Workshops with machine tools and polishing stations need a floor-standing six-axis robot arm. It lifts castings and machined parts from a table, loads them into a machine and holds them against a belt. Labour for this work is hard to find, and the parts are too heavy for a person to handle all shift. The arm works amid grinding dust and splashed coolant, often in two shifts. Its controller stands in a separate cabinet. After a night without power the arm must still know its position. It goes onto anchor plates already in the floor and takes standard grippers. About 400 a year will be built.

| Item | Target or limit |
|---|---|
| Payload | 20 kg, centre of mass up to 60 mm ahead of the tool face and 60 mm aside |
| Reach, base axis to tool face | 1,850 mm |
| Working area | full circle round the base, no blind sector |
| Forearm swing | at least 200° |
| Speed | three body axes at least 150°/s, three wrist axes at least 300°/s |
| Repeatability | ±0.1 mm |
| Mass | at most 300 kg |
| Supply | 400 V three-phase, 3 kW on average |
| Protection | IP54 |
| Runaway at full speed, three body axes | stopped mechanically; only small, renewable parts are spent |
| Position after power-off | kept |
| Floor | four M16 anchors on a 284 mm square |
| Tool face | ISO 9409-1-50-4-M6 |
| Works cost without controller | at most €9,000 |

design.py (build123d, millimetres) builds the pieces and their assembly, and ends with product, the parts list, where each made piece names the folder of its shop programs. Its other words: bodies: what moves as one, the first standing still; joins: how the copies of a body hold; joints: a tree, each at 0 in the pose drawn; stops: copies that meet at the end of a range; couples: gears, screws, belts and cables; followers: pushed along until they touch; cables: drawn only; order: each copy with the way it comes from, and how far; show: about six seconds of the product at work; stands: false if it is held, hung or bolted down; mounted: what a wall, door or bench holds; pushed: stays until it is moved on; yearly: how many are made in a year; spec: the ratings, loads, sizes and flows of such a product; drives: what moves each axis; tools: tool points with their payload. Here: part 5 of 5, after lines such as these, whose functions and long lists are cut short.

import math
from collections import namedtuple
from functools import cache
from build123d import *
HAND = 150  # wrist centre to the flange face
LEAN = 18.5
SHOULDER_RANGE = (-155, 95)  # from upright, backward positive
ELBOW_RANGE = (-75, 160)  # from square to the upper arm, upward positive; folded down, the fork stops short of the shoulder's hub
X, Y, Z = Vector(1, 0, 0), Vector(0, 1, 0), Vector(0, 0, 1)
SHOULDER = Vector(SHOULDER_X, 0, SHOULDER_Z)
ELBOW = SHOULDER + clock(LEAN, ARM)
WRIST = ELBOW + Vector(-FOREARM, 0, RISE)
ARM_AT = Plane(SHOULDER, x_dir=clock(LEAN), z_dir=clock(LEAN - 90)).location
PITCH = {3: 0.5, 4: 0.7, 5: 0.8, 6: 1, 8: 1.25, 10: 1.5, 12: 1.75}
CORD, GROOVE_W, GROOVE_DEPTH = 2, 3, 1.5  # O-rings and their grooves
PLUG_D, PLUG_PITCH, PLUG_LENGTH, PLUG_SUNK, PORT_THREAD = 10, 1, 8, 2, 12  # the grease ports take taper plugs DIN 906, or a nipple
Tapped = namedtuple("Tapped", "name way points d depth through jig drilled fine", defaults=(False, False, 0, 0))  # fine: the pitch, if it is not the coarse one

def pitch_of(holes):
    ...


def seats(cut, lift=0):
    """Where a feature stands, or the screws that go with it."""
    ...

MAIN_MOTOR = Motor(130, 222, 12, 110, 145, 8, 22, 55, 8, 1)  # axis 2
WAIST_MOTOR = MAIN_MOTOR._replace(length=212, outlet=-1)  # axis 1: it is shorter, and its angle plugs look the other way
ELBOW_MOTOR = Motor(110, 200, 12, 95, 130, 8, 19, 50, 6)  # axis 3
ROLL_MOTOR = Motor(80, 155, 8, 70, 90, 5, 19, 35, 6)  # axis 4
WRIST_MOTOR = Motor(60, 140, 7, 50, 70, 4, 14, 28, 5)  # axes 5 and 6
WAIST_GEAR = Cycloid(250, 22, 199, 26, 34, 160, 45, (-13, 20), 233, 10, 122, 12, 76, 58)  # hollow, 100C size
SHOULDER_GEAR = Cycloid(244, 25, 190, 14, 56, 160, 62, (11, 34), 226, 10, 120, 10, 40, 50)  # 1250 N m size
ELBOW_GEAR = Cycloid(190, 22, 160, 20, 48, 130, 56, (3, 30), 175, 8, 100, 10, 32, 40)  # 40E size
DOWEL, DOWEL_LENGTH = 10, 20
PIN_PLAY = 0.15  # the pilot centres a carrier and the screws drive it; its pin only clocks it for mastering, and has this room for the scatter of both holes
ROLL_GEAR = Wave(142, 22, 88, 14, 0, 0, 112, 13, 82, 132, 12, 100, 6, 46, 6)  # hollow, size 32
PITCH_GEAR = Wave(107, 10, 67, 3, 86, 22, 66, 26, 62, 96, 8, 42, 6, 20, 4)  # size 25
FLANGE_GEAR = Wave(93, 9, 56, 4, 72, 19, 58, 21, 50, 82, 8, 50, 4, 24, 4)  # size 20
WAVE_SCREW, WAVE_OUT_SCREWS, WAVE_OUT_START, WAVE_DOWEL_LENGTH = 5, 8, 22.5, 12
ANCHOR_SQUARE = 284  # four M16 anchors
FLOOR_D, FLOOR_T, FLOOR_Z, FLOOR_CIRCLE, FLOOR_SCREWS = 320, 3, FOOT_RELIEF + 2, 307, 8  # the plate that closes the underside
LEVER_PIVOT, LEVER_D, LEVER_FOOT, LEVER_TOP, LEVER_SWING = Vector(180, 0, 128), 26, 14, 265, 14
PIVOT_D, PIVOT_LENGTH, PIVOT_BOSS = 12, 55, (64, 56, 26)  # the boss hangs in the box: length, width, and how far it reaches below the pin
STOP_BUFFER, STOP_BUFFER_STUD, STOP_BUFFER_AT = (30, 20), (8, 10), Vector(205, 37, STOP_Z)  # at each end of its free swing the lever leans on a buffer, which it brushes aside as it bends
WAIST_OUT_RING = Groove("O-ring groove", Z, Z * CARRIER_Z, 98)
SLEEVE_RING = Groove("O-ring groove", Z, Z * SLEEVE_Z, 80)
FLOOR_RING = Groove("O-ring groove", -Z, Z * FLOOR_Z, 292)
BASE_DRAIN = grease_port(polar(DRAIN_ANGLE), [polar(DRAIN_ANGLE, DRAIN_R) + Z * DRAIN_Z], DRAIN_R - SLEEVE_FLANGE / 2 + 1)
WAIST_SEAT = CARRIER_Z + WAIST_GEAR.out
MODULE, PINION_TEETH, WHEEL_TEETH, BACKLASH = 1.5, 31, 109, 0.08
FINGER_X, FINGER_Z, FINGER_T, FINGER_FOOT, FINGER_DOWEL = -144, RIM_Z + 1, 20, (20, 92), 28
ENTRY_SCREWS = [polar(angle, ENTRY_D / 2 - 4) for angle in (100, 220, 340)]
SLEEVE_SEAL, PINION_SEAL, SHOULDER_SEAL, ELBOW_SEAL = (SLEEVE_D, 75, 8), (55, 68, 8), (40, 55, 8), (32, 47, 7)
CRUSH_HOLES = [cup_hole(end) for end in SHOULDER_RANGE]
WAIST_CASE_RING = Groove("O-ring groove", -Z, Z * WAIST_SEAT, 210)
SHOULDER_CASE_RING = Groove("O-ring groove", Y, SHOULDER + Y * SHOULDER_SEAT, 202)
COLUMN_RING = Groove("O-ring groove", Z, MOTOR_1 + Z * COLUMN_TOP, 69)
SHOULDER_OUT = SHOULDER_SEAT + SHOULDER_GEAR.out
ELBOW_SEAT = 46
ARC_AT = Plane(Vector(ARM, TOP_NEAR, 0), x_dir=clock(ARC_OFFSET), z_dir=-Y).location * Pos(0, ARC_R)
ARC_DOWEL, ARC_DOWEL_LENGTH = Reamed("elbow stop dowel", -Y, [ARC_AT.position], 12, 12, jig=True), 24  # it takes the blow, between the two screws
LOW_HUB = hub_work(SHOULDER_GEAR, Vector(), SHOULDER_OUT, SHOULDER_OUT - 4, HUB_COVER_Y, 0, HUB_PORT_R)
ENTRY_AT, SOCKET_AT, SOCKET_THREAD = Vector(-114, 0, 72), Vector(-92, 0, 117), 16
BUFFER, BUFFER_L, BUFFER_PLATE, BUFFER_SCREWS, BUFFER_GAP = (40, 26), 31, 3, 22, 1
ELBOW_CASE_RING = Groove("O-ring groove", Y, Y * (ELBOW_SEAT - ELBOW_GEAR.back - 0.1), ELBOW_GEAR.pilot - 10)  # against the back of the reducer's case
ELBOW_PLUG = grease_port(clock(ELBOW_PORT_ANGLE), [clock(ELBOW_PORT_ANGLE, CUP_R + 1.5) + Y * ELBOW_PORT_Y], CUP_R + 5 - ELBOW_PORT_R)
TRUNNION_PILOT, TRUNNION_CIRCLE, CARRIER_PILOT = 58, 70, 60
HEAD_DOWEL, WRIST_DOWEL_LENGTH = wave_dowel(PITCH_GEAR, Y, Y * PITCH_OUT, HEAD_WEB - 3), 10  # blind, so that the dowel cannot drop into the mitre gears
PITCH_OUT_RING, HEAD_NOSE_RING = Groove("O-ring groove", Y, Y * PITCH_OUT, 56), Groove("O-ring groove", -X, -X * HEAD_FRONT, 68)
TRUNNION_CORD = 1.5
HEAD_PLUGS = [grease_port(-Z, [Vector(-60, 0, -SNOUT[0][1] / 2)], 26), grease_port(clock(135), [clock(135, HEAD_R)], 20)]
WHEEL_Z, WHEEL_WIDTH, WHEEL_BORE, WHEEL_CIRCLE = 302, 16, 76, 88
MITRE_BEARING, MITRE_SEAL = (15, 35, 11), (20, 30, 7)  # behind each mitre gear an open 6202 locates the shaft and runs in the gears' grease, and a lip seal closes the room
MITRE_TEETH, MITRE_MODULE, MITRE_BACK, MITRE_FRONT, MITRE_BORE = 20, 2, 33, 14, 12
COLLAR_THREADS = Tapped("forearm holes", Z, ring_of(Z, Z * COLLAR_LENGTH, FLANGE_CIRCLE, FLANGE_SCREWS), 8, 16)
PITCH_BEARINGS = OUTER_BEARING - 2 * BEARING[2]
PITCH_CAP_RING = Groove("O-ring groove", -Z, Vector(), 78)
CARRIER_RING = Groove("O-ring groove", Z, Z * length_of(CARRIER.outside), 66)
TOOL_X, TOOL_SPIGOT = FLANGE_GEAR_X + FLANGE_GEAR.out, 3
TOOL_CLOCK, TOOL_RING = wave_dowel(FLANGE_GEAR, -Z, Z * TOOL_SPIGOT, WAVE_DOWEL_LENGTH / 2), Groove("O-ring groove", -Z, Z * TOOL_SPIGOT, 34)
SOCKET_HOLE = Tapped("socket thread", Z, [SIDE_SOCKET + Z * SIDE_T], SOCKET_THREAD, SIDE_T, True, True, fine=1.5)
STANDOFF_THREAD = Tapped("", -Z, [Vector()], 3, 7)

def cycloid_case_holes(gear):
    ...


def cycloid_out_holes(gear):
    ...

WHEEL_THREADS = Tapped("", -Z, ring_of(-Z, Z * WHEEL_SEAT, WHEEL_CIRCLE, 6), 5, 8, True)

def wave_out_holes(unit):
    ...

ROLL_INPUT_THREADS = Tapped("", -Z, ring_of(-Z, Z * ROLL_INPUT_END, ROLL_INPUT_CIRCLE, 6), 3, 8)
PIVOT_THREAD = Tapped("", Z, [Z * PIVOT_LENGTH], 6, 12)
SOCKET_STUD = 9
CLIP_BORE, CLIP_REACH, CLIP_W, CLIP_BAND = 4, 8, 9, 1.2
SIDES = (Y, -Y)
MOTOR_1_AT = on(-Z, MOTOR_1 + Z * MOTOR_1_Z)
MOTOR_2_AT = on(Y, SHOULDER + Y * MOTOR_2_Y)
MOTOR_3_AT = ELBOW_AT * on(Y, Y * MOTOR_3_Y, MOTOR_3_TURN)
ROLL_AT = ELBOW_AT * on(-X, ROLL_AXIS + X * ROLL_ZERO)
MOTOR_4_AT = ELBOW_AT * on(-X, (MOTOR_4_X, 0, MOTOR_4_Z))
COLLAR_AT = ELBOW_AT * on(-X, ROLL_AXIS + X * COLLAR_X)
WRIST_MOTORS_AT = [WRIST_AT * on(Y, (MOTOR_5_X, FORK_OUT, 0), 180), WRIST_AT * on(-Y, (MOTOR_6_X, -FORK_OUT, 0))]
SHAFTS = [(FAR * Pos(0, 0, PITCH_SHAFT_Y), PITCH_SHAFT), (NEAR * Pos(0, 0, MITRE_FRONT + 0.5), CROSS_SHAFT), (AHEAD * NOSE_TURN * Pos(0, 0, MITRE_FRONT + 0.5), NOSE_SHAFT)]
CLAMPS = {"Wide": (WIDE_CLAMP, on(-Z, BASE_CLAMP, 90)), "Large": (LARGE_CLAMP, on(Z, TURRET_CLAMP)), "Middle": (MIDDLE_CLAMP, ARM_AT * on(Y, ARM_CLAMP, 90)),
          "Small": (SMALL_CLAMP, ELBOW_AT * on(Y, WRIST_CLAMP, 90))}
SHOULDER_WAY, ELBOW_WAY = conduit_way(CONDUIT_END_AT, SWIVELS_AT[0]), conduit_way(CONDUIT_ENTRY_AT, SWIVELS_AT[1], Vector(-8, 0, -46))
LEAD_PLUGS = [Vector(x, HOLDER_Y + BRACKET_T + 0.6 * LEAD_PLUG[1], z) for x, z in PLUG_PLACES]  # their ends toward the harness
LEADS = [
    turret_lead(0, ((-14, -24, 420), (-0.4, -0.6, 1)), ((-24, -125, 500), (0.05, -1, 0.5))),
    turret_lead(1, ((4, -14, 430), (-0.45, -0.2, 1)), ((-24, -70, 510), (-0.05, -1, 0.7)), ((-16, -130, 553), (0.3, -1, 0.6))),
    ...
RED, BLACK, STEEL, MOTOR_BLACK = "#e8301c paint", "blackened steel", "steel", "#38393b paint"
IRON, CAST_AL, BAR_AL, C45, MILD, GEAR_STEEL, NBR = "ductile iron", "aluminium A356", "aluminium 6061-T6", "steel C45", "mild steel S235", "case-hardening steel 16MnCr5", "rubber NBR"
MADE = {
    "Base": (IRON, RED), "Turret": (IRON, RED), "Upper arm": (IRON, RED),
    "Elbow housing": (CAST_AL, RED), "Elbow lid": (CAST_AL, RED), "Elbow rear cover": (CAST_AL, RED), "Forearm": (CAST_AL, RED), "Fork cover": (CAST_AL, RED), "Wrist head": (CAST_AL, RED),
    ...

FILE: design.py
# The A356 links are used as cast. The cap screws are class 12.9; those in aluminium are tightened as class 8.8. Screws and studs are set in
# medium threadlocker, which also seals the threads that go through; the grease plugs take thread sealant, and earth and board screws go in dry.
CAP_SCREWS = {
    "Waist sleeve screw": "M4x12", "Base bolt": "M12x40", "Connector plate screw": "M5x12", "Connector screw": "M4x10", "Hatch screw": "M4x10", "Board screw": "M3x6", "Centre gear screw": "M5x16",
    "Reducer 1 screw": "M10x40", "Finger screw": "M10x35", "Motor plate screw": "M5x16", "Pinion screw": "M8x20", "Main motor screw": "M8x25", "Earth screw": "M6x10",
    "Input 2 screw": "M8x40", "Reducer 2 screw": "M10x45", "Shoulder bolt": "M10x40", "Elbow bolt": "M10x40", "Elbow stop screw": "M8x30", "Input 3 screw": "M6x35",
    "Reducer 3 screw": "M8x40", "Elbow motor screw": "M8x25", "Lid screw": "M5x20", "Rear cover screw": "M5x16", "Reducer 4 screw": "M5x35", "Roll pulley screw": "M3x20",
    "Roll motor screw": "M5x14", "Roll plate screw": "M5x14", "Collar screw": "M6x35", "Roll sleeve screw": "M4x12", "Forearm screw": "M8x40", "Wrist motor screw": "M4x12",
    "Wrist plate screw": "M5x14", "Fork cover screw": "M5x25", "Cap screw": "M5x30", "Head screw": "M6x16", "Trunnion screw": "M5x16", "End screw": "M4x10",
    "Nose screw": "M5x35", "Tool flange screw": "M4x25", "Side plate screw": "M4x14", "Waist entry screw": "M4x16", "Fitting screw": "M4x12", "Clip screw": "M4x8",
    "Bracket screw": "M4x10", "Keeper screw": "M4x10", **{f"{size} clamp screw": f"M6x{clamp.screw}" for size, (clamp, _) in CLAMPS.items()},
}
STANDARD = {
    **{name: f"ISO4762 {size}" for name, size in CAP_SCREWS.items()},
    "Floor screw": "ISO7380 M5x10", "Hub cover screw": "ISO7380 M5x12", "Roll washer screw": "ISO7380 M6x16", "Wrist rim screw": "ISO7380 M5x10",
    "Cup screw": "ISO7380 M8x16", "Buffer screw": "ISO7380 M4x10",
}


def threads(*features):
    return [{"male": False, "d": holes.d, "pitch": pitch_of(holes), "from": list(p), "to": list(p - holes.way * holes.depth)} for holes in features for p in holes.points]


def stud(d, length, fine=0):
    return [{"male": True, "d": d, "pitch": fine or PITCH[d], "from": [0, 0, 0], "to": [0, 0, -length]}]


def bought(name, grams, finish=STEEL, material=C45, **more):
    return {"bought": name, "grams": grams, "finish": finish, "material": material, **more}


def servo(piece, motor, rating, brake, grams):
    name = f"AC servo motor {motor.frame} frame, {rating}, with 24 V holding brake of {brake} N m, PTC thermal protector and 23-bit multi-turn encoder"
    end_hole = Tapped("", Z, [Z * motor.reach], motor.end_screw, 2.5 * motor.end_screw)
    return {f"{piece} stator": bought(name, 0.62 * grams, MOTOR_BLACK), f"{piece} rotor": bought(name, 0.24 * grams, threads=threads(end_hole)),
            f"{piece} brake": bought(name, 0.12 * grams, BLACK), f"{piece} encoder": bought(name, 0.02 * grams, "green plastic", "PC")}


def cycloid(axis, gear, rating, grams):
    name, case = f"cycloidal reducer {rating}, with angular-contact output bearings and output seal", cycloid_case_holes(gear)
    return {f"Reducer {axis} case": bought(name, 0.42 * grams, BLACK, threads=threads(case) if isinstance(case, Tapped) else []),
            f"Reducer {axis} carrier": bought(name, 0.34 * grams, threads=threads(cycloid_out_holes(gear))),
            f"Reducer {axis} disc": bought(name, 0.075 * grams), f"Reducer {axis} crank": bought(name, 0.017 * grams),
            f"Reducer {axis} input": bought(name, 0.04 * grams, threads=threads(WHEEL_THREADS) if gear is WAIST_GEAR else []),
            **(ball_bearing(f"Reducer {axis} bearing", name, 135) if gear is WAIST_GEAR else {})}


def wave(axis, unit, rating, grams):
    name = f"strain wave reducer {rating}, with crossed roller bearing and seals"
    return {f"Reducer {axis} case": bought(name, 0.55 * grams, BLACK), f"Reducer {axis} flexspline": bought(name, 0.3 * grams, BLACK, threads=threads(wave_out_holes(unit))),
            f"Reducer {axis} wave generator": bought(name, 0.15 * grams, threads=threads(ROLL_INPUT_THREADS) if unit is ROLL_GEAR else [])}


def seal(size, grams):
    return bought("shaft seal {} x {} x {}".format(*size), grams, "brown rubber", "rubber FKM")


def ball_bearing(piece, name, grams):
    return {f"{piece} inner": bought(name, 0.4 * grams), f"{piece} outer": bought(name, 0.6 * grams)}


PIECES = {
    **{name: {"folder": name.lower().replace(" ", "_"), "material": material, "finish": finish} for name, (material, finish) in MADE.items()},
    **{name: {"bought": size, "finish": BLACK} for name, size in STANDARD.items()},
    **servo("Waist motor", WAIST_MOTOR, "2.5 kW, 11.9 N m, 4500 rpm at most, 400 V 7 A", 20, 12500),
    **servo("Shoulder motor", MAIN_MOTOR, "3 kW, 14.3 N m, 4500 rpm at most, 400 V 8 A", 20, 13000),
    **servo("Elbow motor", ELBOW_MOTOR, "1.5 kW, 4.8 N m, 4500 rpm at most, 400 V 4 A", 10, 7200),
    **servo("Roll motor", ROLL_MOTOR, "750 W, 2.4 N m, 5000 rpm at most, 400 V 2.4 A", 3.2, 3300),
    **servo("Wrist motor", WRIST_MOTOR, "400 W, 1.27 N m, 5000 rpm at most, 400 V 1.4 A", 1.3, 1700),
    **cycloid(1, WAIST_GEAR, "100C, hollow, with its centre gear on a bearing 6814, 36.75:1, 980 N m", 19500),
    **cycloid(2, SHOULDER_GEAR, "121:1, for 3600 rpm at its input, 1250 N m, 2800 N m at start and stop, 6250 N m shock, 5400 N m tilting", 17400),
    **cycloid(3, ELBOW_GEAR, "40E, 121:1, 412 N m", 9300),
    **wave(4, ROLL_GEAR, "size 32, hollow, 50:1, 76 N m", 3100),
    **wave(5, PITCH_GEAR, "size 25, 80:1, 63 N m", 1400),
    **wave(6, FLANGE_GEAR, "size 20, 50:1, 25 N m", 950),
    **ball_bearing("Gear bearing", "ball bearing 6814, 70 x 90 x 10", 135),
    **ball_bearing("Support bearing", "sealed ball bearing 6910-2RS, 50 x 72 x 12", 130),
    **ball_bearing("Shaft bearing", "sealed ball bearing 6902-2RS, 15 x 28 x 7", 16),
    **ball_bearing("Mitre bearing", "ball bearing 6202, 15 x 35 x 11", 45),
    "Sleeve seal": seal(SLEEVE_SEAL, 18), "Pinion seal": seal(PINION_SEAL, 15), "Input 2 seal": seal(SHOULDER_SEAL, 12), "Input 3 seal": seal(ELBOW_SEAL, 9),
    "Mitre seal": seal(MITRE_SEAL, 5),
    **{f"{name} O-ring": {"bought": f"ORING {groove.d - CORD}x{CORD}"}
       for name, groove in (("Floor", FLOOR_RING), ("Sleeve", SLEEVE_RING), ("Base", WAIST_OUT_RING), ("Motor plate", COLUMN_RING), ("Reducer 1", WAIST_CASE_RING),
                            ("Reducer 2", SHOULDER_CASE_RING), ("Reducer 3", ELBOW_CASE_RING), ("Hub", LOW_HUB["ring"]), ("Cap", PITCH_CAP_RING), ("Head", PITCH_OUT_RING),
                            ("Nose", HEAD_NOSE_RING), ("Carrier", CARRIER_RING), ("Flange", TOOL_RING))},
    "Trunnion O-ring": {"bought": f"ORING {TRUNNION_PILOT}x{TRUNNION_CORD}"},
    "Sealing cap": bought("rubber-coated sealing cap 20 x 4", 3, "black rubber", NBR),
    "Grease plug": bought("taper plug DIN 906, M10 x 1", 3, BLACK, threads=stud(PLUG_D, PLUG_LENGTH, PLUG_PITCH)),
    "Carrier dowel": bought(f"hardened stepped locating pin, shank {DOWEL} m6, head {DOWEL - PIN_PLAY:g}, {DOWEL_LENGTH} long", 12, material="bearing steel 100Cr6"),
    "Collar dowel": {"bought": "ISO2338 6x20"},
    "Roll dowel": {"bought": f"ISO2338 {ROLL_GEAR.dowel}x{WAVE_DOWEL_LENGTH}"}, "Wrist dowel": {"bought": f"ISO2338 {PITCH_GEAR.dowel}x{WRIST_DOWEL_LENGTH}"},
    "Finger dowel": bought(f"hardened dowel pin ISO 8734, {DOWEL} x {FINGER_DOWEL}", 16, material="bearing steel 100Cr6"),
    "Elbow stop dowel": bought(f"hardened dowel pin ISO 8734, {ARC_DOWEL.d} x {ARC_DOWEL_LENGTH}", 21, material="bearing steel 100Cr6"),
    "Standoff": bought("blind self-clinching standoff M3 x 12, for a hole of 4.2", 1, "zinc steel", threads=threads(STANDOFF_THREAD)),
    "Small key": bought("parallel key DIN 6885 A 4 x 4 x 10", 1), "Pulley key": bought("parallel key DIN 6885 A 5 x 5 x 10", 2),
    "Retaining ring": bought("retaining ring for bores DIN 472, 28 x 1.2", 2, BLACK, "spring steel", flexible=True),
    "Mitre retaining ring": bought("retaining ring for bores DIN 472, 35 x 1.5", 3.5, BLACK, "spring steel", flexible=True),
    "Earth lug": bought("ring terminal M6 for 4 mm2", 1, "tin", "copper"), "End washer": bought("washer 4.3 x 16 x 1.5", 2), "Pinion washer": bought("washer 8.4 x 30 x 3", 15),
    "Keeper washer": bought("washer 4.3 x 16 x 1.5", 2), "Roll washer": bought("washer 6.4 x 24 x 2", 7), "Shim": bought("shim ring DIN 988, 12 x 18 x 0.5", 0.6),
    # The mitre gears dip in semi-fluid grease; the strain wave units are greased for life as they go in.
    **{f"{hand} mitre gear": bought(f"hardened and ground spiral mitre gear, {hand.lower()} hand, module 2, 20 teeth, bore 12 with keyway", 80) for hand in ("Left", "Right")},
    **{name: bought(f"toothed belt HTD {length}-5M-9", length // 25, "black rubber", "rubber CR") for name, length in (("Roll belt", 310), ("Pitch belt", 500), ("Flange belt", 670))},
    "Buffer": bought("polyurethane block buffer {} x {} x {}, 95 Shore A, on a steel plate with two holes".format(*BUFFER, BUFFER_L), 50, "#6a6c70 plastic", "TPU"),
    "Stop buffer": bought("polyurethane buffer {} x {} with M8 stud".format(*STOP_BUFFER), 28, "#3a3b3d plastic", "TPU", threads=stud(*STOP_BUFFER_STUD)),
    "Lever pivot": bought(f"hardened dowel pin with internal thread ISO 8735, {PIVOT_D} x {PIVOT_LENGTH}", 45, material="bearing steel 100Cr6", threads=threads(PIVOT_THREAD)),
    "User socket": bought("panel socket M16 x 1.5, 19 poles, 60 V 1 A", 25, "nickel", "brass C360", threads=stud(SOCKET_THREAD, SOCKET_STUD, SOCKET_HOLE.fine)),
    "Power connector": bought("heavy-duty connector 10B with two levers, modular, keyed, 20 poles 500 V 16 A, 12 poles 250 V 10 A and earth", 190, "grey paint", "aluminium A380"),
    "Signal connector": bought("heavy-duty connector 10B with two levers, modular, keyed, 75 poles 50 V 4 A and screen", 190, "grey paint", "aluminium A380"),
    "Connector gasket": bought("flange gasket for a bulkhead housing 10B", 2, "black rubber", "rubber NBR"),
    **{f"{size} clamp half": bought(f"half of a clamp DIN 3015-1 for {clamp.bore} mm", grams, "black plastic", "PA6") for (size, (clamp, _)), grams in zip(CLAMPS.items(), (35, 25, 16, 12))},
    "Cable clip": bought(f"nylon P-clip for a cable of {CLIP_BORE} mm", 0.5, "black plastic", "PA6"),
    "Waist entry": bought("split cable entry plate 94, IP54, with strain relief and an insert of its own size for each of 14 cables", 60, "black plastic", "PA6"),
    "Conduit end": bought("split conduit end NW 29, IP54, with strain relief and an insert of its own size for each of 10 cables", 45, "black plastic", "PA6"),
    "Conduit entry": bought("split flange fitting NW 29 with gasket, IP54, with strain relief and an insert of its own size for each of 10 cables", 40, "black plastic", "PA6"),
    "Conduit swivel": bought("split swivel flange fitting NW 29 with gasket and lip seal, IP54", 30, "black plastic", "PA6"),
    **{f"{joint} conduit": bought(f"two-part corrugated conduit NW 29, {way.length:.0f} long", 60, "black plastic", "PA6") for joint, way in (("Shoulder", SHOULDER_WAY), ("Elbow", ELBOW_WAY))},
    "Power plug": bought("keyed plug and snap-in panel socket, latched, 5 poles and earth, 630 V 8 A", 30, "black plastic", "PA6"),
    "Encoder plug": bought("keyed plug and snap-in panel socket, latched, 8 poles and screen, 30 V 2 A", 30, "black plastic", "PA6"),
}


def c(*names):
    """Copies by name: "Pin" is Pin-1, ("Pin", 3) is Pin-1 to Pin-3, ("Pin", 4, 6) is Pin-4 to Pin-6."""
    copies = []
    for name in names:
        piece, *span = (name, 1) if isinstance(name, str) else name
        first, last = span if len(span) == 2 else (1, span[0])
        copies += [f"{piece}-{k}" for k in range(first, last + 1)]
    return copies


def nth(k, *pieces):
    return [f"{piece}-{k}" for piece in pieces]


def motor_case(piece, k=1):
    return nth(k, f"{piece} stator", f"{piece} brake", f"{piece} encoder")


def whole_motor(piece, k=1):
    return motor_case(piece, k) + nth(k, f"{piece} rotor")


def carrier(axis):
    return c(f"Reducer {axis} carrier", (f"Reducer {axis} disc", 2), (f"Reducer {axis} crank", 3))


def whole_cycloid(axis):
    return c(f"Reducer {axis} case", f"Reducer {axis} input") + carrier(axis)


def whole_wave(axis):
    return c(f"Reducer {axis} case", f"Reducer {axis} flexspline", f"Reducer {axis} wave generator")


def bearing(k, piece="Shaft bearing"):
    return nth(k, f"{piece} inner", f"{piece} outer")


def earth(k):
    return nth(k, "Earth lug", "Earth screw")


def clip(k):
    return nth(k, "Cable clip", "Clip screw")


BODIES = {
    "base": c("Base", "Waist sleeve", "Reducer 1 bearing outer") + carrier(1),
    "stop lever": c("Stop lever"),
    "turret": c("Turret", "Reducer 1 case", "Gear bearing outer", "Sleeve seal", "Reducer 1 O-ring", ("Reducer 1 screw", 12), "Stop finger", ("Finger screw", 2), ("Finger dowel", 2),
                "Motor plate", ("Motor plate screw", 6), "Motor plate O-ring", "Pinion seal", ("Main motor screw", 8), "Reducer 2 case", "Input 2 seal", "Reducer 2 O-ring",
                ("Reducer 2 screw", 12), ("Grease plug", 2, 5), ("Crush cup", 2), ("Cup screw", 2), "Waist entry", ("Waist entry screw", 3), ("Large clamp half", 2), ("Large clamp screw", 2),
                "Conduit end", "Shoulder conduit") + motor_case("Waist motor") + motor_case("Shoulder motor") + earth(2),
    "centre gear": c("Reducer 1 input", "Reducer 1 bearing inner", "Centre gear", ("Centre gear screw", 6), "Gear bearing inner"),
    "rotor 1": c("Waist motor rotor", "Pinion", "Pinion washer", "Pinion screw"),
    "rotor 2": c("Shoulder motor rotor", "Reducer 2 input", "Input 2 screw"),
    "upper arm": c("Upper arm", ("Hub O-ring", 2), ("Hub gasket", 2), ("Carrier dowel", 2, 3), ("Shoulder bolt", 11), ("Elbow bolt", 11), ("Grease plug", 6, 7), ("Hub cover", 2),
                   ("Hub cover screw", 8), ("Conduit swivel", 2), ("Fitting screw", 8), ("Middle clamp half", 2), ("Middle clamp screw", 2), ("Hatch gasket", 2, 2), "Arm hatch",
                   ("Hatch screw", 5, 8), "Elbow stop", ("Elbow stop screw", 2), "Elbow stop dowel", ("Buffer", 2), ("Buffer screw", 4), "Arm insert") + carrier(2) + carrier(3) + earth(3),
    "elbow": c("Elbow housing", "Reducer 3 case", "Input 3 seal", "Reducer 3 O-ring", ("Reducer 3 screw", 12), ("Elbow motor screw", 4), "Lid gasket", "Elbow lid", ("Lid screw", 4), "Rear gasket",
               "Elbow rear cover", ("Rear cover screw", 4), ("Grease plug", 8, 8), "Side gasket", "Side plate", ("Side plate screw", 6), "User socket", "Conduit entry", ("Fitting screw", 9, 12),
               "Elbow conduit", ("Power plug", 3), ("Encoder plug", 3), "Reducer 4 case", ("Reducer 4 screw", 12), "Roll belt", "Roll tension plate", ("Roll motor screw", 4),
               ("Roll plate screw", 4), "Plug bracket", ("Bracket screw", 2), ("Small clamp half", 2), ("Small clamp screw", 2), "Wrist insert")
    + motor_case("Elbow motor") + motor_case("Roll motor") + earth(4) + clip(1),
    "rotor 3": c("Elbow motor rotor", "Reducer 3 input", "Input 3 screw"),
    "roll input": c("Reducer 4 wave generator", "Roll pulley", ("Roll pulley screw", 6)),
    "rotor 4": c("Roll motor rotor", "Roll motor pulley", "Roll washer", "Roll washer screw"),
    "forearm": c("Forearm", "Reducer 4 flexspline", "Collar", ("Collar screw", 8), "Roll sleeve", ("Roll sleeve screw", 4), "Roll dowel", "Collar dowel", "Collar spacer", ("Forearm screw", 8),
                 ("Wrist tension plate", 2), ("Wrist motor screw", 8), ("Wrist plate screw", 8), "Pitch belt", "Flange belt", ("Fork gasket", 2), ("Fork cover", 2),
                 ("Fork cover screw", 10), "Reducer 5 case", "Bearing cap", "Cap O-ring", "Support cap", ("Cap screw", 16), "Support bearing outer", ("Shaft bearing outer", 2), "Retaining ring")
    + motor_case("Wrist motor", 1) + motor_case("Wrist motor", 2) + earth(5) + clip(2),
    "pitch input": c("Reducer 5 wave generator", "Pitch shaft", ("Shaft bearing inner", 2), "Small key", "Pulley key", "End washer", "End screw", "Wrist shaft pulley", "Wrist pulley rim",
                     "Wrist rim screw"),
    "rotor 5": nth(1, "Wrist motor rotor", "Wrist motor pulley") + nth(3, "Wrist pulley rim", "Wrist rim screw"),
    "rotor 6": nth(2, "Wrist motor rotor", "Wrist motor pulley") + nth(4, "Wrist pulley rim", "Wrist rim screw"),
    "wrist head": c("Wrist head", "Reducer 5 flexspline", ("Head screw", 8), "Trunnion", ("Trunnion screw", 6), "Support bearing inner", ("Shaft bearing outer", 3, 4),
                    ("Mitre bearing outer", 2), ("Mitre retaining ring", 2), ("Mitre seal", 2), "Bearing carrier", "Reducer 6 case", "Nose ring", ("Nose screw", 8), "Wrist dowel", "Sealing cap",
                    "Head O-ring", "Trunnion O-ring", "Nose O-ring", "Carrier O-ring", ("Grease plug", 9, 10)),
    "cross shaft": c("Cross shaft", "Left mitre gear", "Shim", "Mitre bearing inner", ("Shaft bearing inner", 3, 3))
    + nth(2, "Small key", "Pulley key", "End washer", "End screw", "Wrist shaft pulley", "Wrist pulley rim", "Wrist rim screw"),
    "nose shaft": c("Nose shaft", "Right mitre gear", ("Shim", 2, 2), ("Mitre bearing inner", 2, 2), ("Shaft bearing inner", 4, 4), ("Small key", 3, 4), ("End washer", 3, 4), ("End screw", 3, 4),
                    "Reducer 6 wave generator"),
    "flange": c("Tool flange", "Reducer 6 flexspline", ("Tool flange screw", 8), ("Wrist dowel", 2, 2), "Flange O-ring"),
}


def hinge(name, on_body, moves, at, axis, span=None):
    return {"name": name, "type": "hinge", "on": on_body, "moves": moves, "at": list(at), "axis": list(axis), **({"range": list(span)} if span else {})}


# Each range is the axis's own. Where two together would bring the wrist onto the turret or the floor, the controller stops short.
JOINTS = [
    hinge("axis 1", "base", "turret", Z * WAIST_SEAT, Z, (-180, 180)),
    hinge("axis 2", "turret", "upper arm", SHOULDER + Y * SHOULDER_OUT, Y, [end - LEAN for end in SHOULDER_RANGE]),
    hinge("axis 3", "upper arm", "elbow", ELBOW + Y * ELBOW_SEAT, Y, [end + LEAN for end in ELBOW_RANGE]),
    hinge("axis 4", "elbow", "forearm", ROLL_AT.position, -X, (-180, 180)),
    hinge("axis 5", "forearm", "wrist head", WRIST, Y, (-140, 140)),
    hinge("axis 6", "wrist head", "flange", WRIST - X * TOOL_X, -X, (-360, 360)),
    hinge("stop lever", "base", "stop lever", LEVER_PIVOT, X, (-LEVER_SWING, LEVER_SWING)),
    hinge("centre gear", "turret", "centre gear", Z * WHEEL_Z, Z),
    hinge("rotor 1", "turret", "rotor 1", MOTOR_1_AT.position, Z),
    hinge("rotor 2", "turret", "rotor 2", MOTOR_2_AT.position, Y),
    hinge("rotor 3", "elbow", "rotor 3", MOTOR_3_AT.position, Y),
    hinge("roll input", "elbow", "roll input", ROLL_AT.position, -X),
    hinge("rotor 4", "elbow", "rotor 4", MOTOR_4_AT.position, -X),
    hinge("pitch input", "forearm", "pitch input", WRIST + Y * PITCH_BEARINGS, Y),
    hinge("rotor 5", "forearm", "rotor 5", WRIST_MOTORS_AT[0].position, Y),
    hinge("nose shaft", "wrist head", "nose shaft", WRIST - X * MITRE_BACK, -X),
    hinge("cross shaft", "wrist head", "cross shaft", WRIST - Y * MITRE_BACK, -Y),
    hinge("rotor 6", "forearm", "rotor 6", WRIST_MOTORS_AT[1].position, -Y),
]
COUPLES = [
    {"follows": "centre gear", "drive": "axis 1", "ratio": -36.75, "between": c("Reducer 1 input", "Reducer 1 crank"), "unit": True},
    {"follows": "rotor 1", "drive": "centre gear", "ratio": -WHEEL_TEETH / PINION_TEETH, "between": c("Pinion", "Centre gear")},
    {"follows": "rotor 2", "drive": "axis 2", "ratio": 121, "between": c("Reducer 2 input", "Reducer 2 carrier"), "unit": True},
    {"follows": "rotor 3", "drive": "axis 3", "ratio": -121, "between": c("Reducer 3 input", "Reducer 3 carrier"), "unit": True},
    {"follows": "roll input", "drive": "axis 4", "ratio": -50, "between": c("Reducer 4 wave generator", "Reducer 4 flexspline"), "unit": True},
    {"follows": "rotor 4", "drive": "roll input", "between": c("Roll pulley", "Roll motor pulley")[::-1], "belt": "Roll belt-1"},
    {"follows": "pitch input", "drive": "axis 5", "ratio": -80, "between": c("Reducer 5 wave generator", "Reducer 5 flexspline"), "unit": True},
    {"follows": "rotor 5", "drive": "pitch input", "between": nth(1, "Wrist motor pulley", "Wrist shaft pulley"), "belt": "Pitch belt-1"},
    {"follows": "nose shaft", "drive": "axis 6", "ratio": -50, "between": c("Reducer 6 wave generator", "Reducer 6 flexspline"), "unit": True},
    {"follows": "cross shaft", "drive": "nose shaft", "ratio": -1, "between": c("Left mitre gear", "Right mitre gear")},
    {"follows": "rotor 6", "drive": "cross shaft", "between": nth(2, "Wrist motor pulley", "Wrist shaft pulley"), "belt": "Flange belt-1"},
]
# Rated and peak torque are the reducer's: each motor gives more, at 75 % efficiency through a cycloidal unit and 65 % through a strain wave unit.
DRIVES = [{"joint": f"axis {axis}", "by": nth(k, f"{motor} stator", f"{motor} rotor"), "rated": rated, "peak": peak, "speed": speed, "brake": True}
          for axis, motor, k, rated, peak, speed in ((1, "Waist motor", 1, 980, 2450, 195), (2, "Shoulder motor", 1, 1250, 2800, 175), (3, "Elbow motor", 1, 412, 1029, 180),
                                                     (4, "Roll motor", 1, 76, 216, 360), (5, "Wrist motor", 1, 63, 137, 360), (6, "Wrist motor", 2, 25, 56, 550))]
DRIVES[5]["with"] = "axis 5"
PRESSED = [
    ("Gear bearing inner-1", "Reducer 1 input-1"), ("Support bearing inner-1", "Trunnion-1"),
    ("Sleeve seal-1", "Turret-1"), ("Pinion seal-1", "Motor plate-1"), ("Input 2 seal-1", "Turret-1"), ("Input 3 seal-1", "Elbow housing-1"),
    ("Carrier dowel-1", "Base-1"), ("Carrier dowel-2", "Upper arm-1"), ("Carrier dowel-3", "Upper arm-1"), ("Collar dowel-1", "Collar-1"),
    ("Roll dowel-1", "Collar-1"), ("Wrist dowel-1", "Wrist head-1"), ("Wrist dowel-2", "Tool flange-1"), ("Sealing cap-1", "Reducer 5 flexspline-1"),
    ("Finger dowel-1", "Turret-1"), ("Finger dowel-2", "Turret-1"), ("Lever pivot-1", "Base-1"), ("Elbow stop dowel-1", "Upper arm-1"),
    *[(copy, "Battery cover-1") for copy in c(("Standoff", 4))],
    *zip(c(("Shaft bearing inner", 4), ("Mitre bearing inner", 2)), c("Pitch shaft", "Pitch shaft", "Cross shaft", "Nose shaft", "Cross shaft", "Nose shaft")),
    ("Mitre seal-1", "Trunnion-1"), ("Mitre seal-2", "Bearing carrier-1"),
]
CLIPPED = list(zip(c("Retaining ring", ("Mitre retaining ring", 2), "Shoulder conduit", "Elbow conduit"), c("Bearing cap", "Trunnion", "Bearing carrier", "Conduit end", "Conduit entry")))
CLIPPED += [(copy, "Plug bracket-1") for copy in c(("Power plug", 3), ("Encoder plug", 3))]
CLAMPED = [(copy, f"{size} clamp half-2") for copy, size in zip(c("Base insert", "Conduit end", "Arm insert", "Wrist insert"), CLAMPS)]


def put(copies, way=None, travel=0):
    return {"put": copies, **({"from": list(way), "travel": travel} if way else {})}


def led(copies, *moves):
    """A way in of several straight moves, given from the place outward."""
    return {"put": copies, "path": [list(move) for move in moves]}


def group(name, *steps):
    return {"group": name, "steps": list(steps)}


def built(name, way, travel, *steps):
    """Steps that are done on the bench, and the step that brings their result."""
    return group(name, *steps), put(["@" + name], way, travel)


def geared_motor(piece, axis):
    """The input gear passes through its seal, so the motor goes in and comes out with it."""
    return [put(whole_motor(piece)), put(c(f"Reducer {axis} input"), Y, 60), put(c(f"Input {axis} screw"), Y, 45)]


def key_way(shaft):
    return SHAFTS[shaft][0].x_axis.direction


def wrist_motor_steps(k, way):
    return [*built(f"wrist motor {k}", way, 180, put(whole_motor("Wrist motor", k)), put(nth(k, "Wrist tension plate"), way, 40), put(c(("Wrist motor screw", 4 * k - 3, 4 * k)), -way, 160),
                   put(nth(k, "Wrist motor pulley"), way, 40)),
            put(c(("Wrist plate screw", 4 * k - 3, 4 * k)), way, 50), put(nth(k, "Wrist shaft pulley"), way, 30), put(c("Pitch belt", "Flange belt")[k - 1:k], way, 15),
            *[step for j in (k, k + 2) for step in (put(nth(j, "Wrist pulley rim"), way, 10), put(nth(j, "Wrist rim screw"), way, 20))]]


def cartridge_steps(k, housing, shaft, hand, way):
    """A mitre shaft's housing takes the outer bearing and the seal from its inner end. The shaft follows with its locating bearing, while a tube backs the outer bearing's inner ring."""
    return [put(c(housing)), put(bearing(k + 2), -way, 70), put(nth(k, "Mitre seal"), -way, 30),
            *built(shaft.lower(), -way, 110, put(c(shaft)), put(bearing(k, "Mitre bearing"), -way, 40), put(nth(k, "Shim"), -way, 30), put(nth(k + 1, "Small key"), key_way(k), 60)),
            put(nth(k, "Mitre retaining ring"), -way, 40), put(c(f"{hand} mitre gear"), -way, 30), put(nth(k + 1, "End washer"), -way, 10), put(nth(k + 1, "End screw"), -way, 20)]


def outward(at, port):
    return (at * seats(port)[0]).z_axis.direction


def plug_step(k):
    """A plug is mated outside, led down past the belt's guard, and clicked into the bracket."""
    plug, under = LEAD_PLUGS[k], Vector(-112, 0, 60)
    return led(nth(k // 2 + 1, ("Power plug", "Encoder plug")[k % 2]), Y * 25, X * (under.X - plug.X), Z * (under.Z - plug.Z), Y * 310)


def clamp_steps(size, insert, way, travel):
    return [put([copy], way, travel) for copy in (f"{size} clamp half-1", f"{insert} insert-1", f"{size} clamp half-2")] + [put(c((f"{size} clamp screw", 2)), way, travel + 10)]


ARC_CHORD = (ARM_AT * ARC_AT).x_axis.direction
ORDER = [
    put(c("Base")), put(c("Stop lever"), Z, 125), *[put([copy], X, 100) for copy in c("Lever pivot", "Keeper washer", "Keeper screw")],
    put(c(("Stop buffer", 2)), Z, 70), put(c("Grease plug"), BASE_DRAIN.way, 90),
    put(c("Sleeve O-ring"), Z, 60), put(c("Waist sleeve"), Z, 60), put(c(("Waist sleeve screw", 4)), -Z, 220), put(c("Base O-ring"), Z, 160), put(c("Carrier dowel"), Z, 160),
    *built("turret", Z, 160, put(c("Turret")), put(c("Sleeve seal"), -Z, 140), put(c("Reducer 1 O-ring"), -Z, 50),
           *built("reducer 1", -Z, 130, put(whole_cycloid(1) + bearing(1, "Reducer 1 bearing")), put(c("Centre gear"), Z, 40), put(c(("Centre gear screw", 6)), Z, 50),
                  put(bearing(1, "Gear bearing"), Z, 15)),
           put(c(("Reducer 1 screw", 12)), -Z, 70), put(c(("Finger dowel", 2)), -Z, 90), put(c("Stop finger"), -Z, 70), put(c(("Finger screw", 2)), -Z, 90),
           *[put([copy], hole.way, 260) for k, hole in enumerate(CRUSH_HOLES, 1) for copy in nth(k, "Crush cup", "Cup screw")]),
    put(c(("Base bolt", 11)), -Z, 240),
    put(c("Motor plate O-ring"), Z, 340), put(c("Motor plate"), Z, 340), put(c(("Motor plate screw", 6)), Z, 340), put(c("Pinion seal"), Z, 340),
    *built("motor 1", Z, 400, put(whole_motor("Waist motor")), put(c("Pinion"), -Z, 60), put(c("Pinion washer"), -Z, 25), put(c("Pinion screw"), -Z, 40)),
    put(c(("Main motor screw", 4)), Z, 330),
    put(c("Input 2 seal"), -Y, 170), put(c("Reducer 2 O-ring"), Y, 180), put(c("Reducer 2 case") + carrier(2), Y, 220), put(c(("Reducer 2 screw", 12)), -Y, 220),
    *built("motor 2", -Y, 240, *geared_motor("Shoulder motor", 2)), put(c(("Main motor screw", 5, 8)), -Y, 240),
    put(c(("Grease plug", 2, 3)), -X, 180), put(c(("Grease plug", 4, 5)), -Y, 240),
    *built("upper arm", Y, 160, put(c("Upper arm")), put(c(("Hub O-ring", 2)), -Y, 80), put(c(("Carrier dowel", 2, 3)), -Y, 80), put(c("Elbow stop dowel"), -Y, 80),
           *built("elbow stop", -Y, 70, put(c("Elbow stop")),
                  *[step for k, way in enumerate((ARC_CHORD, -ARC_CHORD), 1) for step in (put(nth(k, "Buffer"), way, 20), put(c(("Buffer screw", 2 * k - 1, 2 * k)), way, 45))]),
           put(c(("Elbow stop screw", 2)), -Y, 80), put(c(("Grease plug", 6, 7)), outward(ARM_AT, LOW_HUB["plug"]), 300)),
    put(c(("Shoulder bolt", 11)), Y, 160),
    *built("elbow", -Y, 130, put(c("Elbow housing")), put(nth(8, "Grease plug"), ELBOW_PLUG.way, 30), put(c("Input 3 seal"), -Y, 230), put(c("Reducer 3 O-ring"), Y, 80),
           put(c("Reducer 3 case") + carrier(3), Y, 100), put(c(("Reducer 3 screw", 12)), Y, 80),
           *built("motor 3", -Y, 295, *geared_motor("Elbow motor", 3)), put(c(("Elbow motor screw", 4)), -Y, 230),
           led(c("Plug bracket"), Y * 57, Z * 62, X * 12, Y * 60), put(c(("Bracket screw", 2)), Y, 110),
           *built("reducer 4", -X, 80, put(whole_wave(4)), put(c("Roll pulley"), X, 10), put(c(("Roll pulley screw", 6)), X, 30)), put(c(("Reducer 4 screw", 12)), -X, 50),
           # The belt is threaded through the side window and over the roll pulley. Motor 4's pulley has no rim in front, and slides into its loop;
           # the motor is then drawn up in its slots, and the span is plucked at the window.
           {"put": c("Roll belt"), "in_place": "threaded"},
           *built("motor 4", X, 270, put(whole_motor("Roll motor")), put(c("Roll tension plate"), -X, 45), put(c(("Roll motor screw", 4)), X, 170), put(c("Roll motor pulley"), -X, 40),
                  put(c("Roll washer"), -X, 10), put(c("Roll washer screw"), -X, 25)),
           put(c(("Roll plate screw", 4)), X, 240), *built("collar", -X, 20, put(c("Collar")), put(c("Collar dowel"), -X, 20), put(c("Roll dowel"), X, 20)),
           put(c(("Collar screw", 8)), -X, 60), put(c("Roll sleeve"), -X, 130), put(c(("Roll sleeve screw", 4)), -X, 50), put(c("Collar spacer"), -X, 20)),
    put(c(("Elbow bolt", 11)), Y, 130),
    *built("forearm", -X, 40, put(c("Forearm")),
           *built("head", -X, 140, put(c("Wrist head")), put(c("Wrist dowel"), Y, 30), put(c("Head O-ring"), Y, 20), put(c("Trunnion O-ring"), -Y, 10), put(c("Nose O-ring"), -X, 10),
                  *[put(nth(k, "Grease plug"), port.way, 50) for k, port in enumerate(HEAD_PLUGS, 9)]),
           put(whole_wave(5), Y, 60), put(c(("Head screw", 8)), -Y, 130),
           *built("bearing cap", Y, 40, put(c("Bearing cap")), *built("pitch shaft", -Y, 110, put(c("Pitch shaft")), put(bearing(1), Y, 40), put(bearing(2), Y, 40)),
                  put(c("Retaining ring"), -Y, 40), put(c("Small key"), key_way(0), 60), put(c("Pulley key"), X, 60), put(c("Cap O-ring"), -Y, 25)), put(c(("Cap screw", 8)), Y, 60),
           put(nth(1, "End washer"), -Y, 150), put(nth(1, "End screw"), -Y, 160), put(c("Sealing cap"), -Y, 130),
           *built("trunnion", -Y, 90, *cartridge_steps(1, "Trunnion", "Cross shaft", "Left", -Y), put(nth(2, "Pulley key"), X, 60)), put(c(("Trunnion screw", 6)), -Y, 80),
           put(bearing(1, "Support bearing"), -Y, 50), put(c("Support cap"), -Y, 55), put(c(("Cap screw", 9, 16)), -Y, 60),
           # The spiral teeth wind into their mesh over the last few millimetres.
           group("bearing carrier", *cartridge_steps(2, "Bearing carrier", "Nose shaft", "Right", -X), led(nth(4, "Small key"), key_way(2) * 8, -X * 20)),
           {**led(["@bearing carrier"], -X * 6, -X * 84), "lead": 250, "at": list(WRIST)}, put(c("Carrier O-ring"), -X, 20),
           put(whole_wave(6), -X, 30), put(nth(4, "End washer"), -X, 30), put(nth(4, "End screw"), -X, 40), put(c("Nose ring"), -X, 35), put(c(("Nose screw", 8)), -X, 55),
           *built("tool flange", -X, 15, put(c("Tool flange")), put(nth(2, "Wrist dowel"), X, 15), put(c("Flange O-ring"), X, 15)),
           put(c(("Tool flange screw", 8)), -X, 40), *wrist_motor_steps(1, Y), *wrist_motor_steps(2, -Y)),
    *[led([name], -X * 45, ((COLLAR_AT * Pos(p.X, p.Y)).position - COLLAR_AT.position) * 2) for name, p in zip(c(("Forearm screw", 8)), COLLAR_THREADS.points)],
    # The harness is made beforehand with its plugs on, and is drawn in from the base now. Its plugs pass the sleeve, and the holes in the hub covers and the side plate;
    # the entries, fittings, clamps and conduits are split, and close round it.
    *[put([copy], way, travel) for k, (way, travel) in enumerate(((-Z, 210), (Y, 210), (Y, 100), (-Y, 270), (Y, 140)), 1) for copy in earth(k)],
    *[put([copy], way, travel) for k, (way, travel) in enumerate(((-Y, 270), (Y, 140)), 1) for copy in clip(k)],
    *clamp_steps("Wide", "Base", -Z, 150),
    led(c("Waist entry"), Z * 1.5, Y * 280), *[led([copy], Z * 24, X * (-20 - p.X) * (p.X < -20), Y * 280) for copy, p in zip(c(("Waist entry screw", 3)), ENTRY_SCREWS)],
    *[led([copy], Z * 25, Y * 160) for copy in ("Large clamp half-1", "Conduit end-1", "Large clamp half-2")], led(c(("Large clamp screw", 2)), Z * 70, Y * 160),
    *clamp_steps("Middle", "Arm", Y, 100),
    put(nth(2, "Hatch gasket"), Y, 30), put(c("Arm hatch"), Y, 30), put(c(("Hatch screw", 5, 8)), Y, 30),
    *[plug_step(k) for k in reversed(range(len(LEAD_PLUGS)))], *clamp_steps("Small", "Wrist", Y, 260),
    put(c("Side gasket"), Y, 140), *built("side plate", Y, 150, put(c("Side plate")), put(c("User socket"), Y, 20)), put(c(("Side plate screw", 6)), Y, 150),
    put(c(("Hub gasket", 2)), Y, 80), put(c(("Hub cover", 2)), Y, 80), put(c(("Hub cover screw", 8)), Y, 80),
    put(c(("Conduit swivel", 2), "Conduit entry"), Y, 150), put(c(("Fitting screw", 12)), Y, 150), put(c("Shoulder conduit", "Elbow conduit"), Y, 150),
    put(c("Lid gasket"), -Y, 60), put(c("Elbow lid"), -Y, 60), put(c(("Lid screw", 4)), -Y, 70),
    put(c("Rear gasket"), X, 140), put(c("Elbow rear cover"), X, 140), put(c(("Rear cover screw", 4)), X, 160),
    *[step for k, way in enumerate(SIDES, 1) for step in (put(nth(k, "Fork gasket"), way, 180), put(nth(k, "Fork cover"), way, 180), put(c(("Fork cover screw", 5 * k - 4, 5 * k)), way, 190))],
    put(c("Floor O-ring"), -Z, 20), put(c("Floor plate"), -Z, 20), put(c(("Floor screw", FLOOR_SCREWS)), -Z, 25), put(c("Box gasket"), X, 20),
    *built("connector plate", X, 50, put(c("Connector plate")), put(c(("Connector gasket", 2)), X, 20), put(c("Power connector", "Signal connector"), X, 30), put(c(("Connector screw", 8)), X, 40)),
    put(c(("Connector plate screw", 6)), X, 50), put(c("Hatch gasket"), Y, 220),
    *built("battery cover", Y, 240, put(c("Battery cover")), put(c(("Standoff", 4)), Y, 20), put(c("Battery board"), -Y, 10), put(c(("Board screw", 4)), -Y, 15)),
    put(c(("Hatch screw", 4)), Y, 220),
]

product = {
    "name": "Six-axis industrial robot, 20 kg, 1850 mm",
    "yearly": 400,
    "pieces": PIECES,
    "bodies": BODIES,
    "joins": [[*pair, kind] for kind, pairs in (("press", PRESSED), ("snap", CLIPPED), ("clamp", CLAMPED)) for pair in pairs],
    "joints": JOINTS,
    "stops": [{"joint": "stop lever", "at": side * LEVER_SWING, "between": ["Stop lever-1", f"Stop buffer-{k}"]} for k, side in ((1, -1), (2, 1))],
    "followers": [{"joint": "stop lever", "between": c("Stop lever", "Stop finger"), "pushed": True}],
    "couples": COUPLES,
    "drives": DRIVES,
    "tools": [{"on": "Tool flange-1", "at": list(WRIST - X * HAND), "payload_kg": 20}],
    # The controller stands in a cabinet of its own. Its rails reach the robot at the two connectors in the base:
    #   400 V motor phases from six servo drivers (8 A rated and 24 A peak on axes 1 and 2, 4 and 12 A on axis 3, 2.4 and 7 A on axes 4 to 6), power connector
    #   24 V 5 A for the six brakes, each switched by its driver's brake output, power connector; phases, earth and brake pair share each motor's power lead
    #   5 V 1.5 A and an RS-485 pair for each encoder, with the pair of the motor's thermal protector, from the driver's feedback input, signal connector
    #   3.6 V 0.3 mA from the battery board, which keeps the encoders' turn counts, by its own lead to the signal connector and on in the encoder leads
    #   24 V 1 A and 12 signal cores for the user's tool, signal connector to the socket on the elbow
    # The stop buttons are on the cabinet and its pendant: they open the drivers' contactors, and the brakes fall. The supply's breaker and the rails' fuses are there too.
    "cables": [{"d": lead.d, "finish": f"{lead.colour} rubber", "through": [[body, list(point), list(way)] for body, point, way in lead.stations]} for lead in LEADS],
    "order": ORDER,
    "show": [{"move": dict(zip((f"axis {k}" for k in range(1, 7)), pose)), "seconds": seconds} for pose, seconds in (
        ((55, -50, 30, 0, -70, 55), 1.3), ((55, -68, 35, 0, -57, 55), 0.6), ((55, -35, 25, 0, -80, 55), 0.6), ((-60, -30, 40, 90, 70, -180), 1.6),
        ((-60, -52, 68, 90, 70, -180), 0.7), ((0, 0, 0, 0, 0, 0), 1.3))],
    "stands": False,
    "mounted": c("Base"),
    "spec": {"grams": 250000, "volts": 400, "watts": 3000, "ip": 54, "loads": [{"on": "Tool flange-1", "newtons": 200, "way": list(-Z)}],
             "mates": [["Tool flange-1", "PCD 50"], ["Base-1", f"holes {ANCHOR_SQUARE}"]]},
}
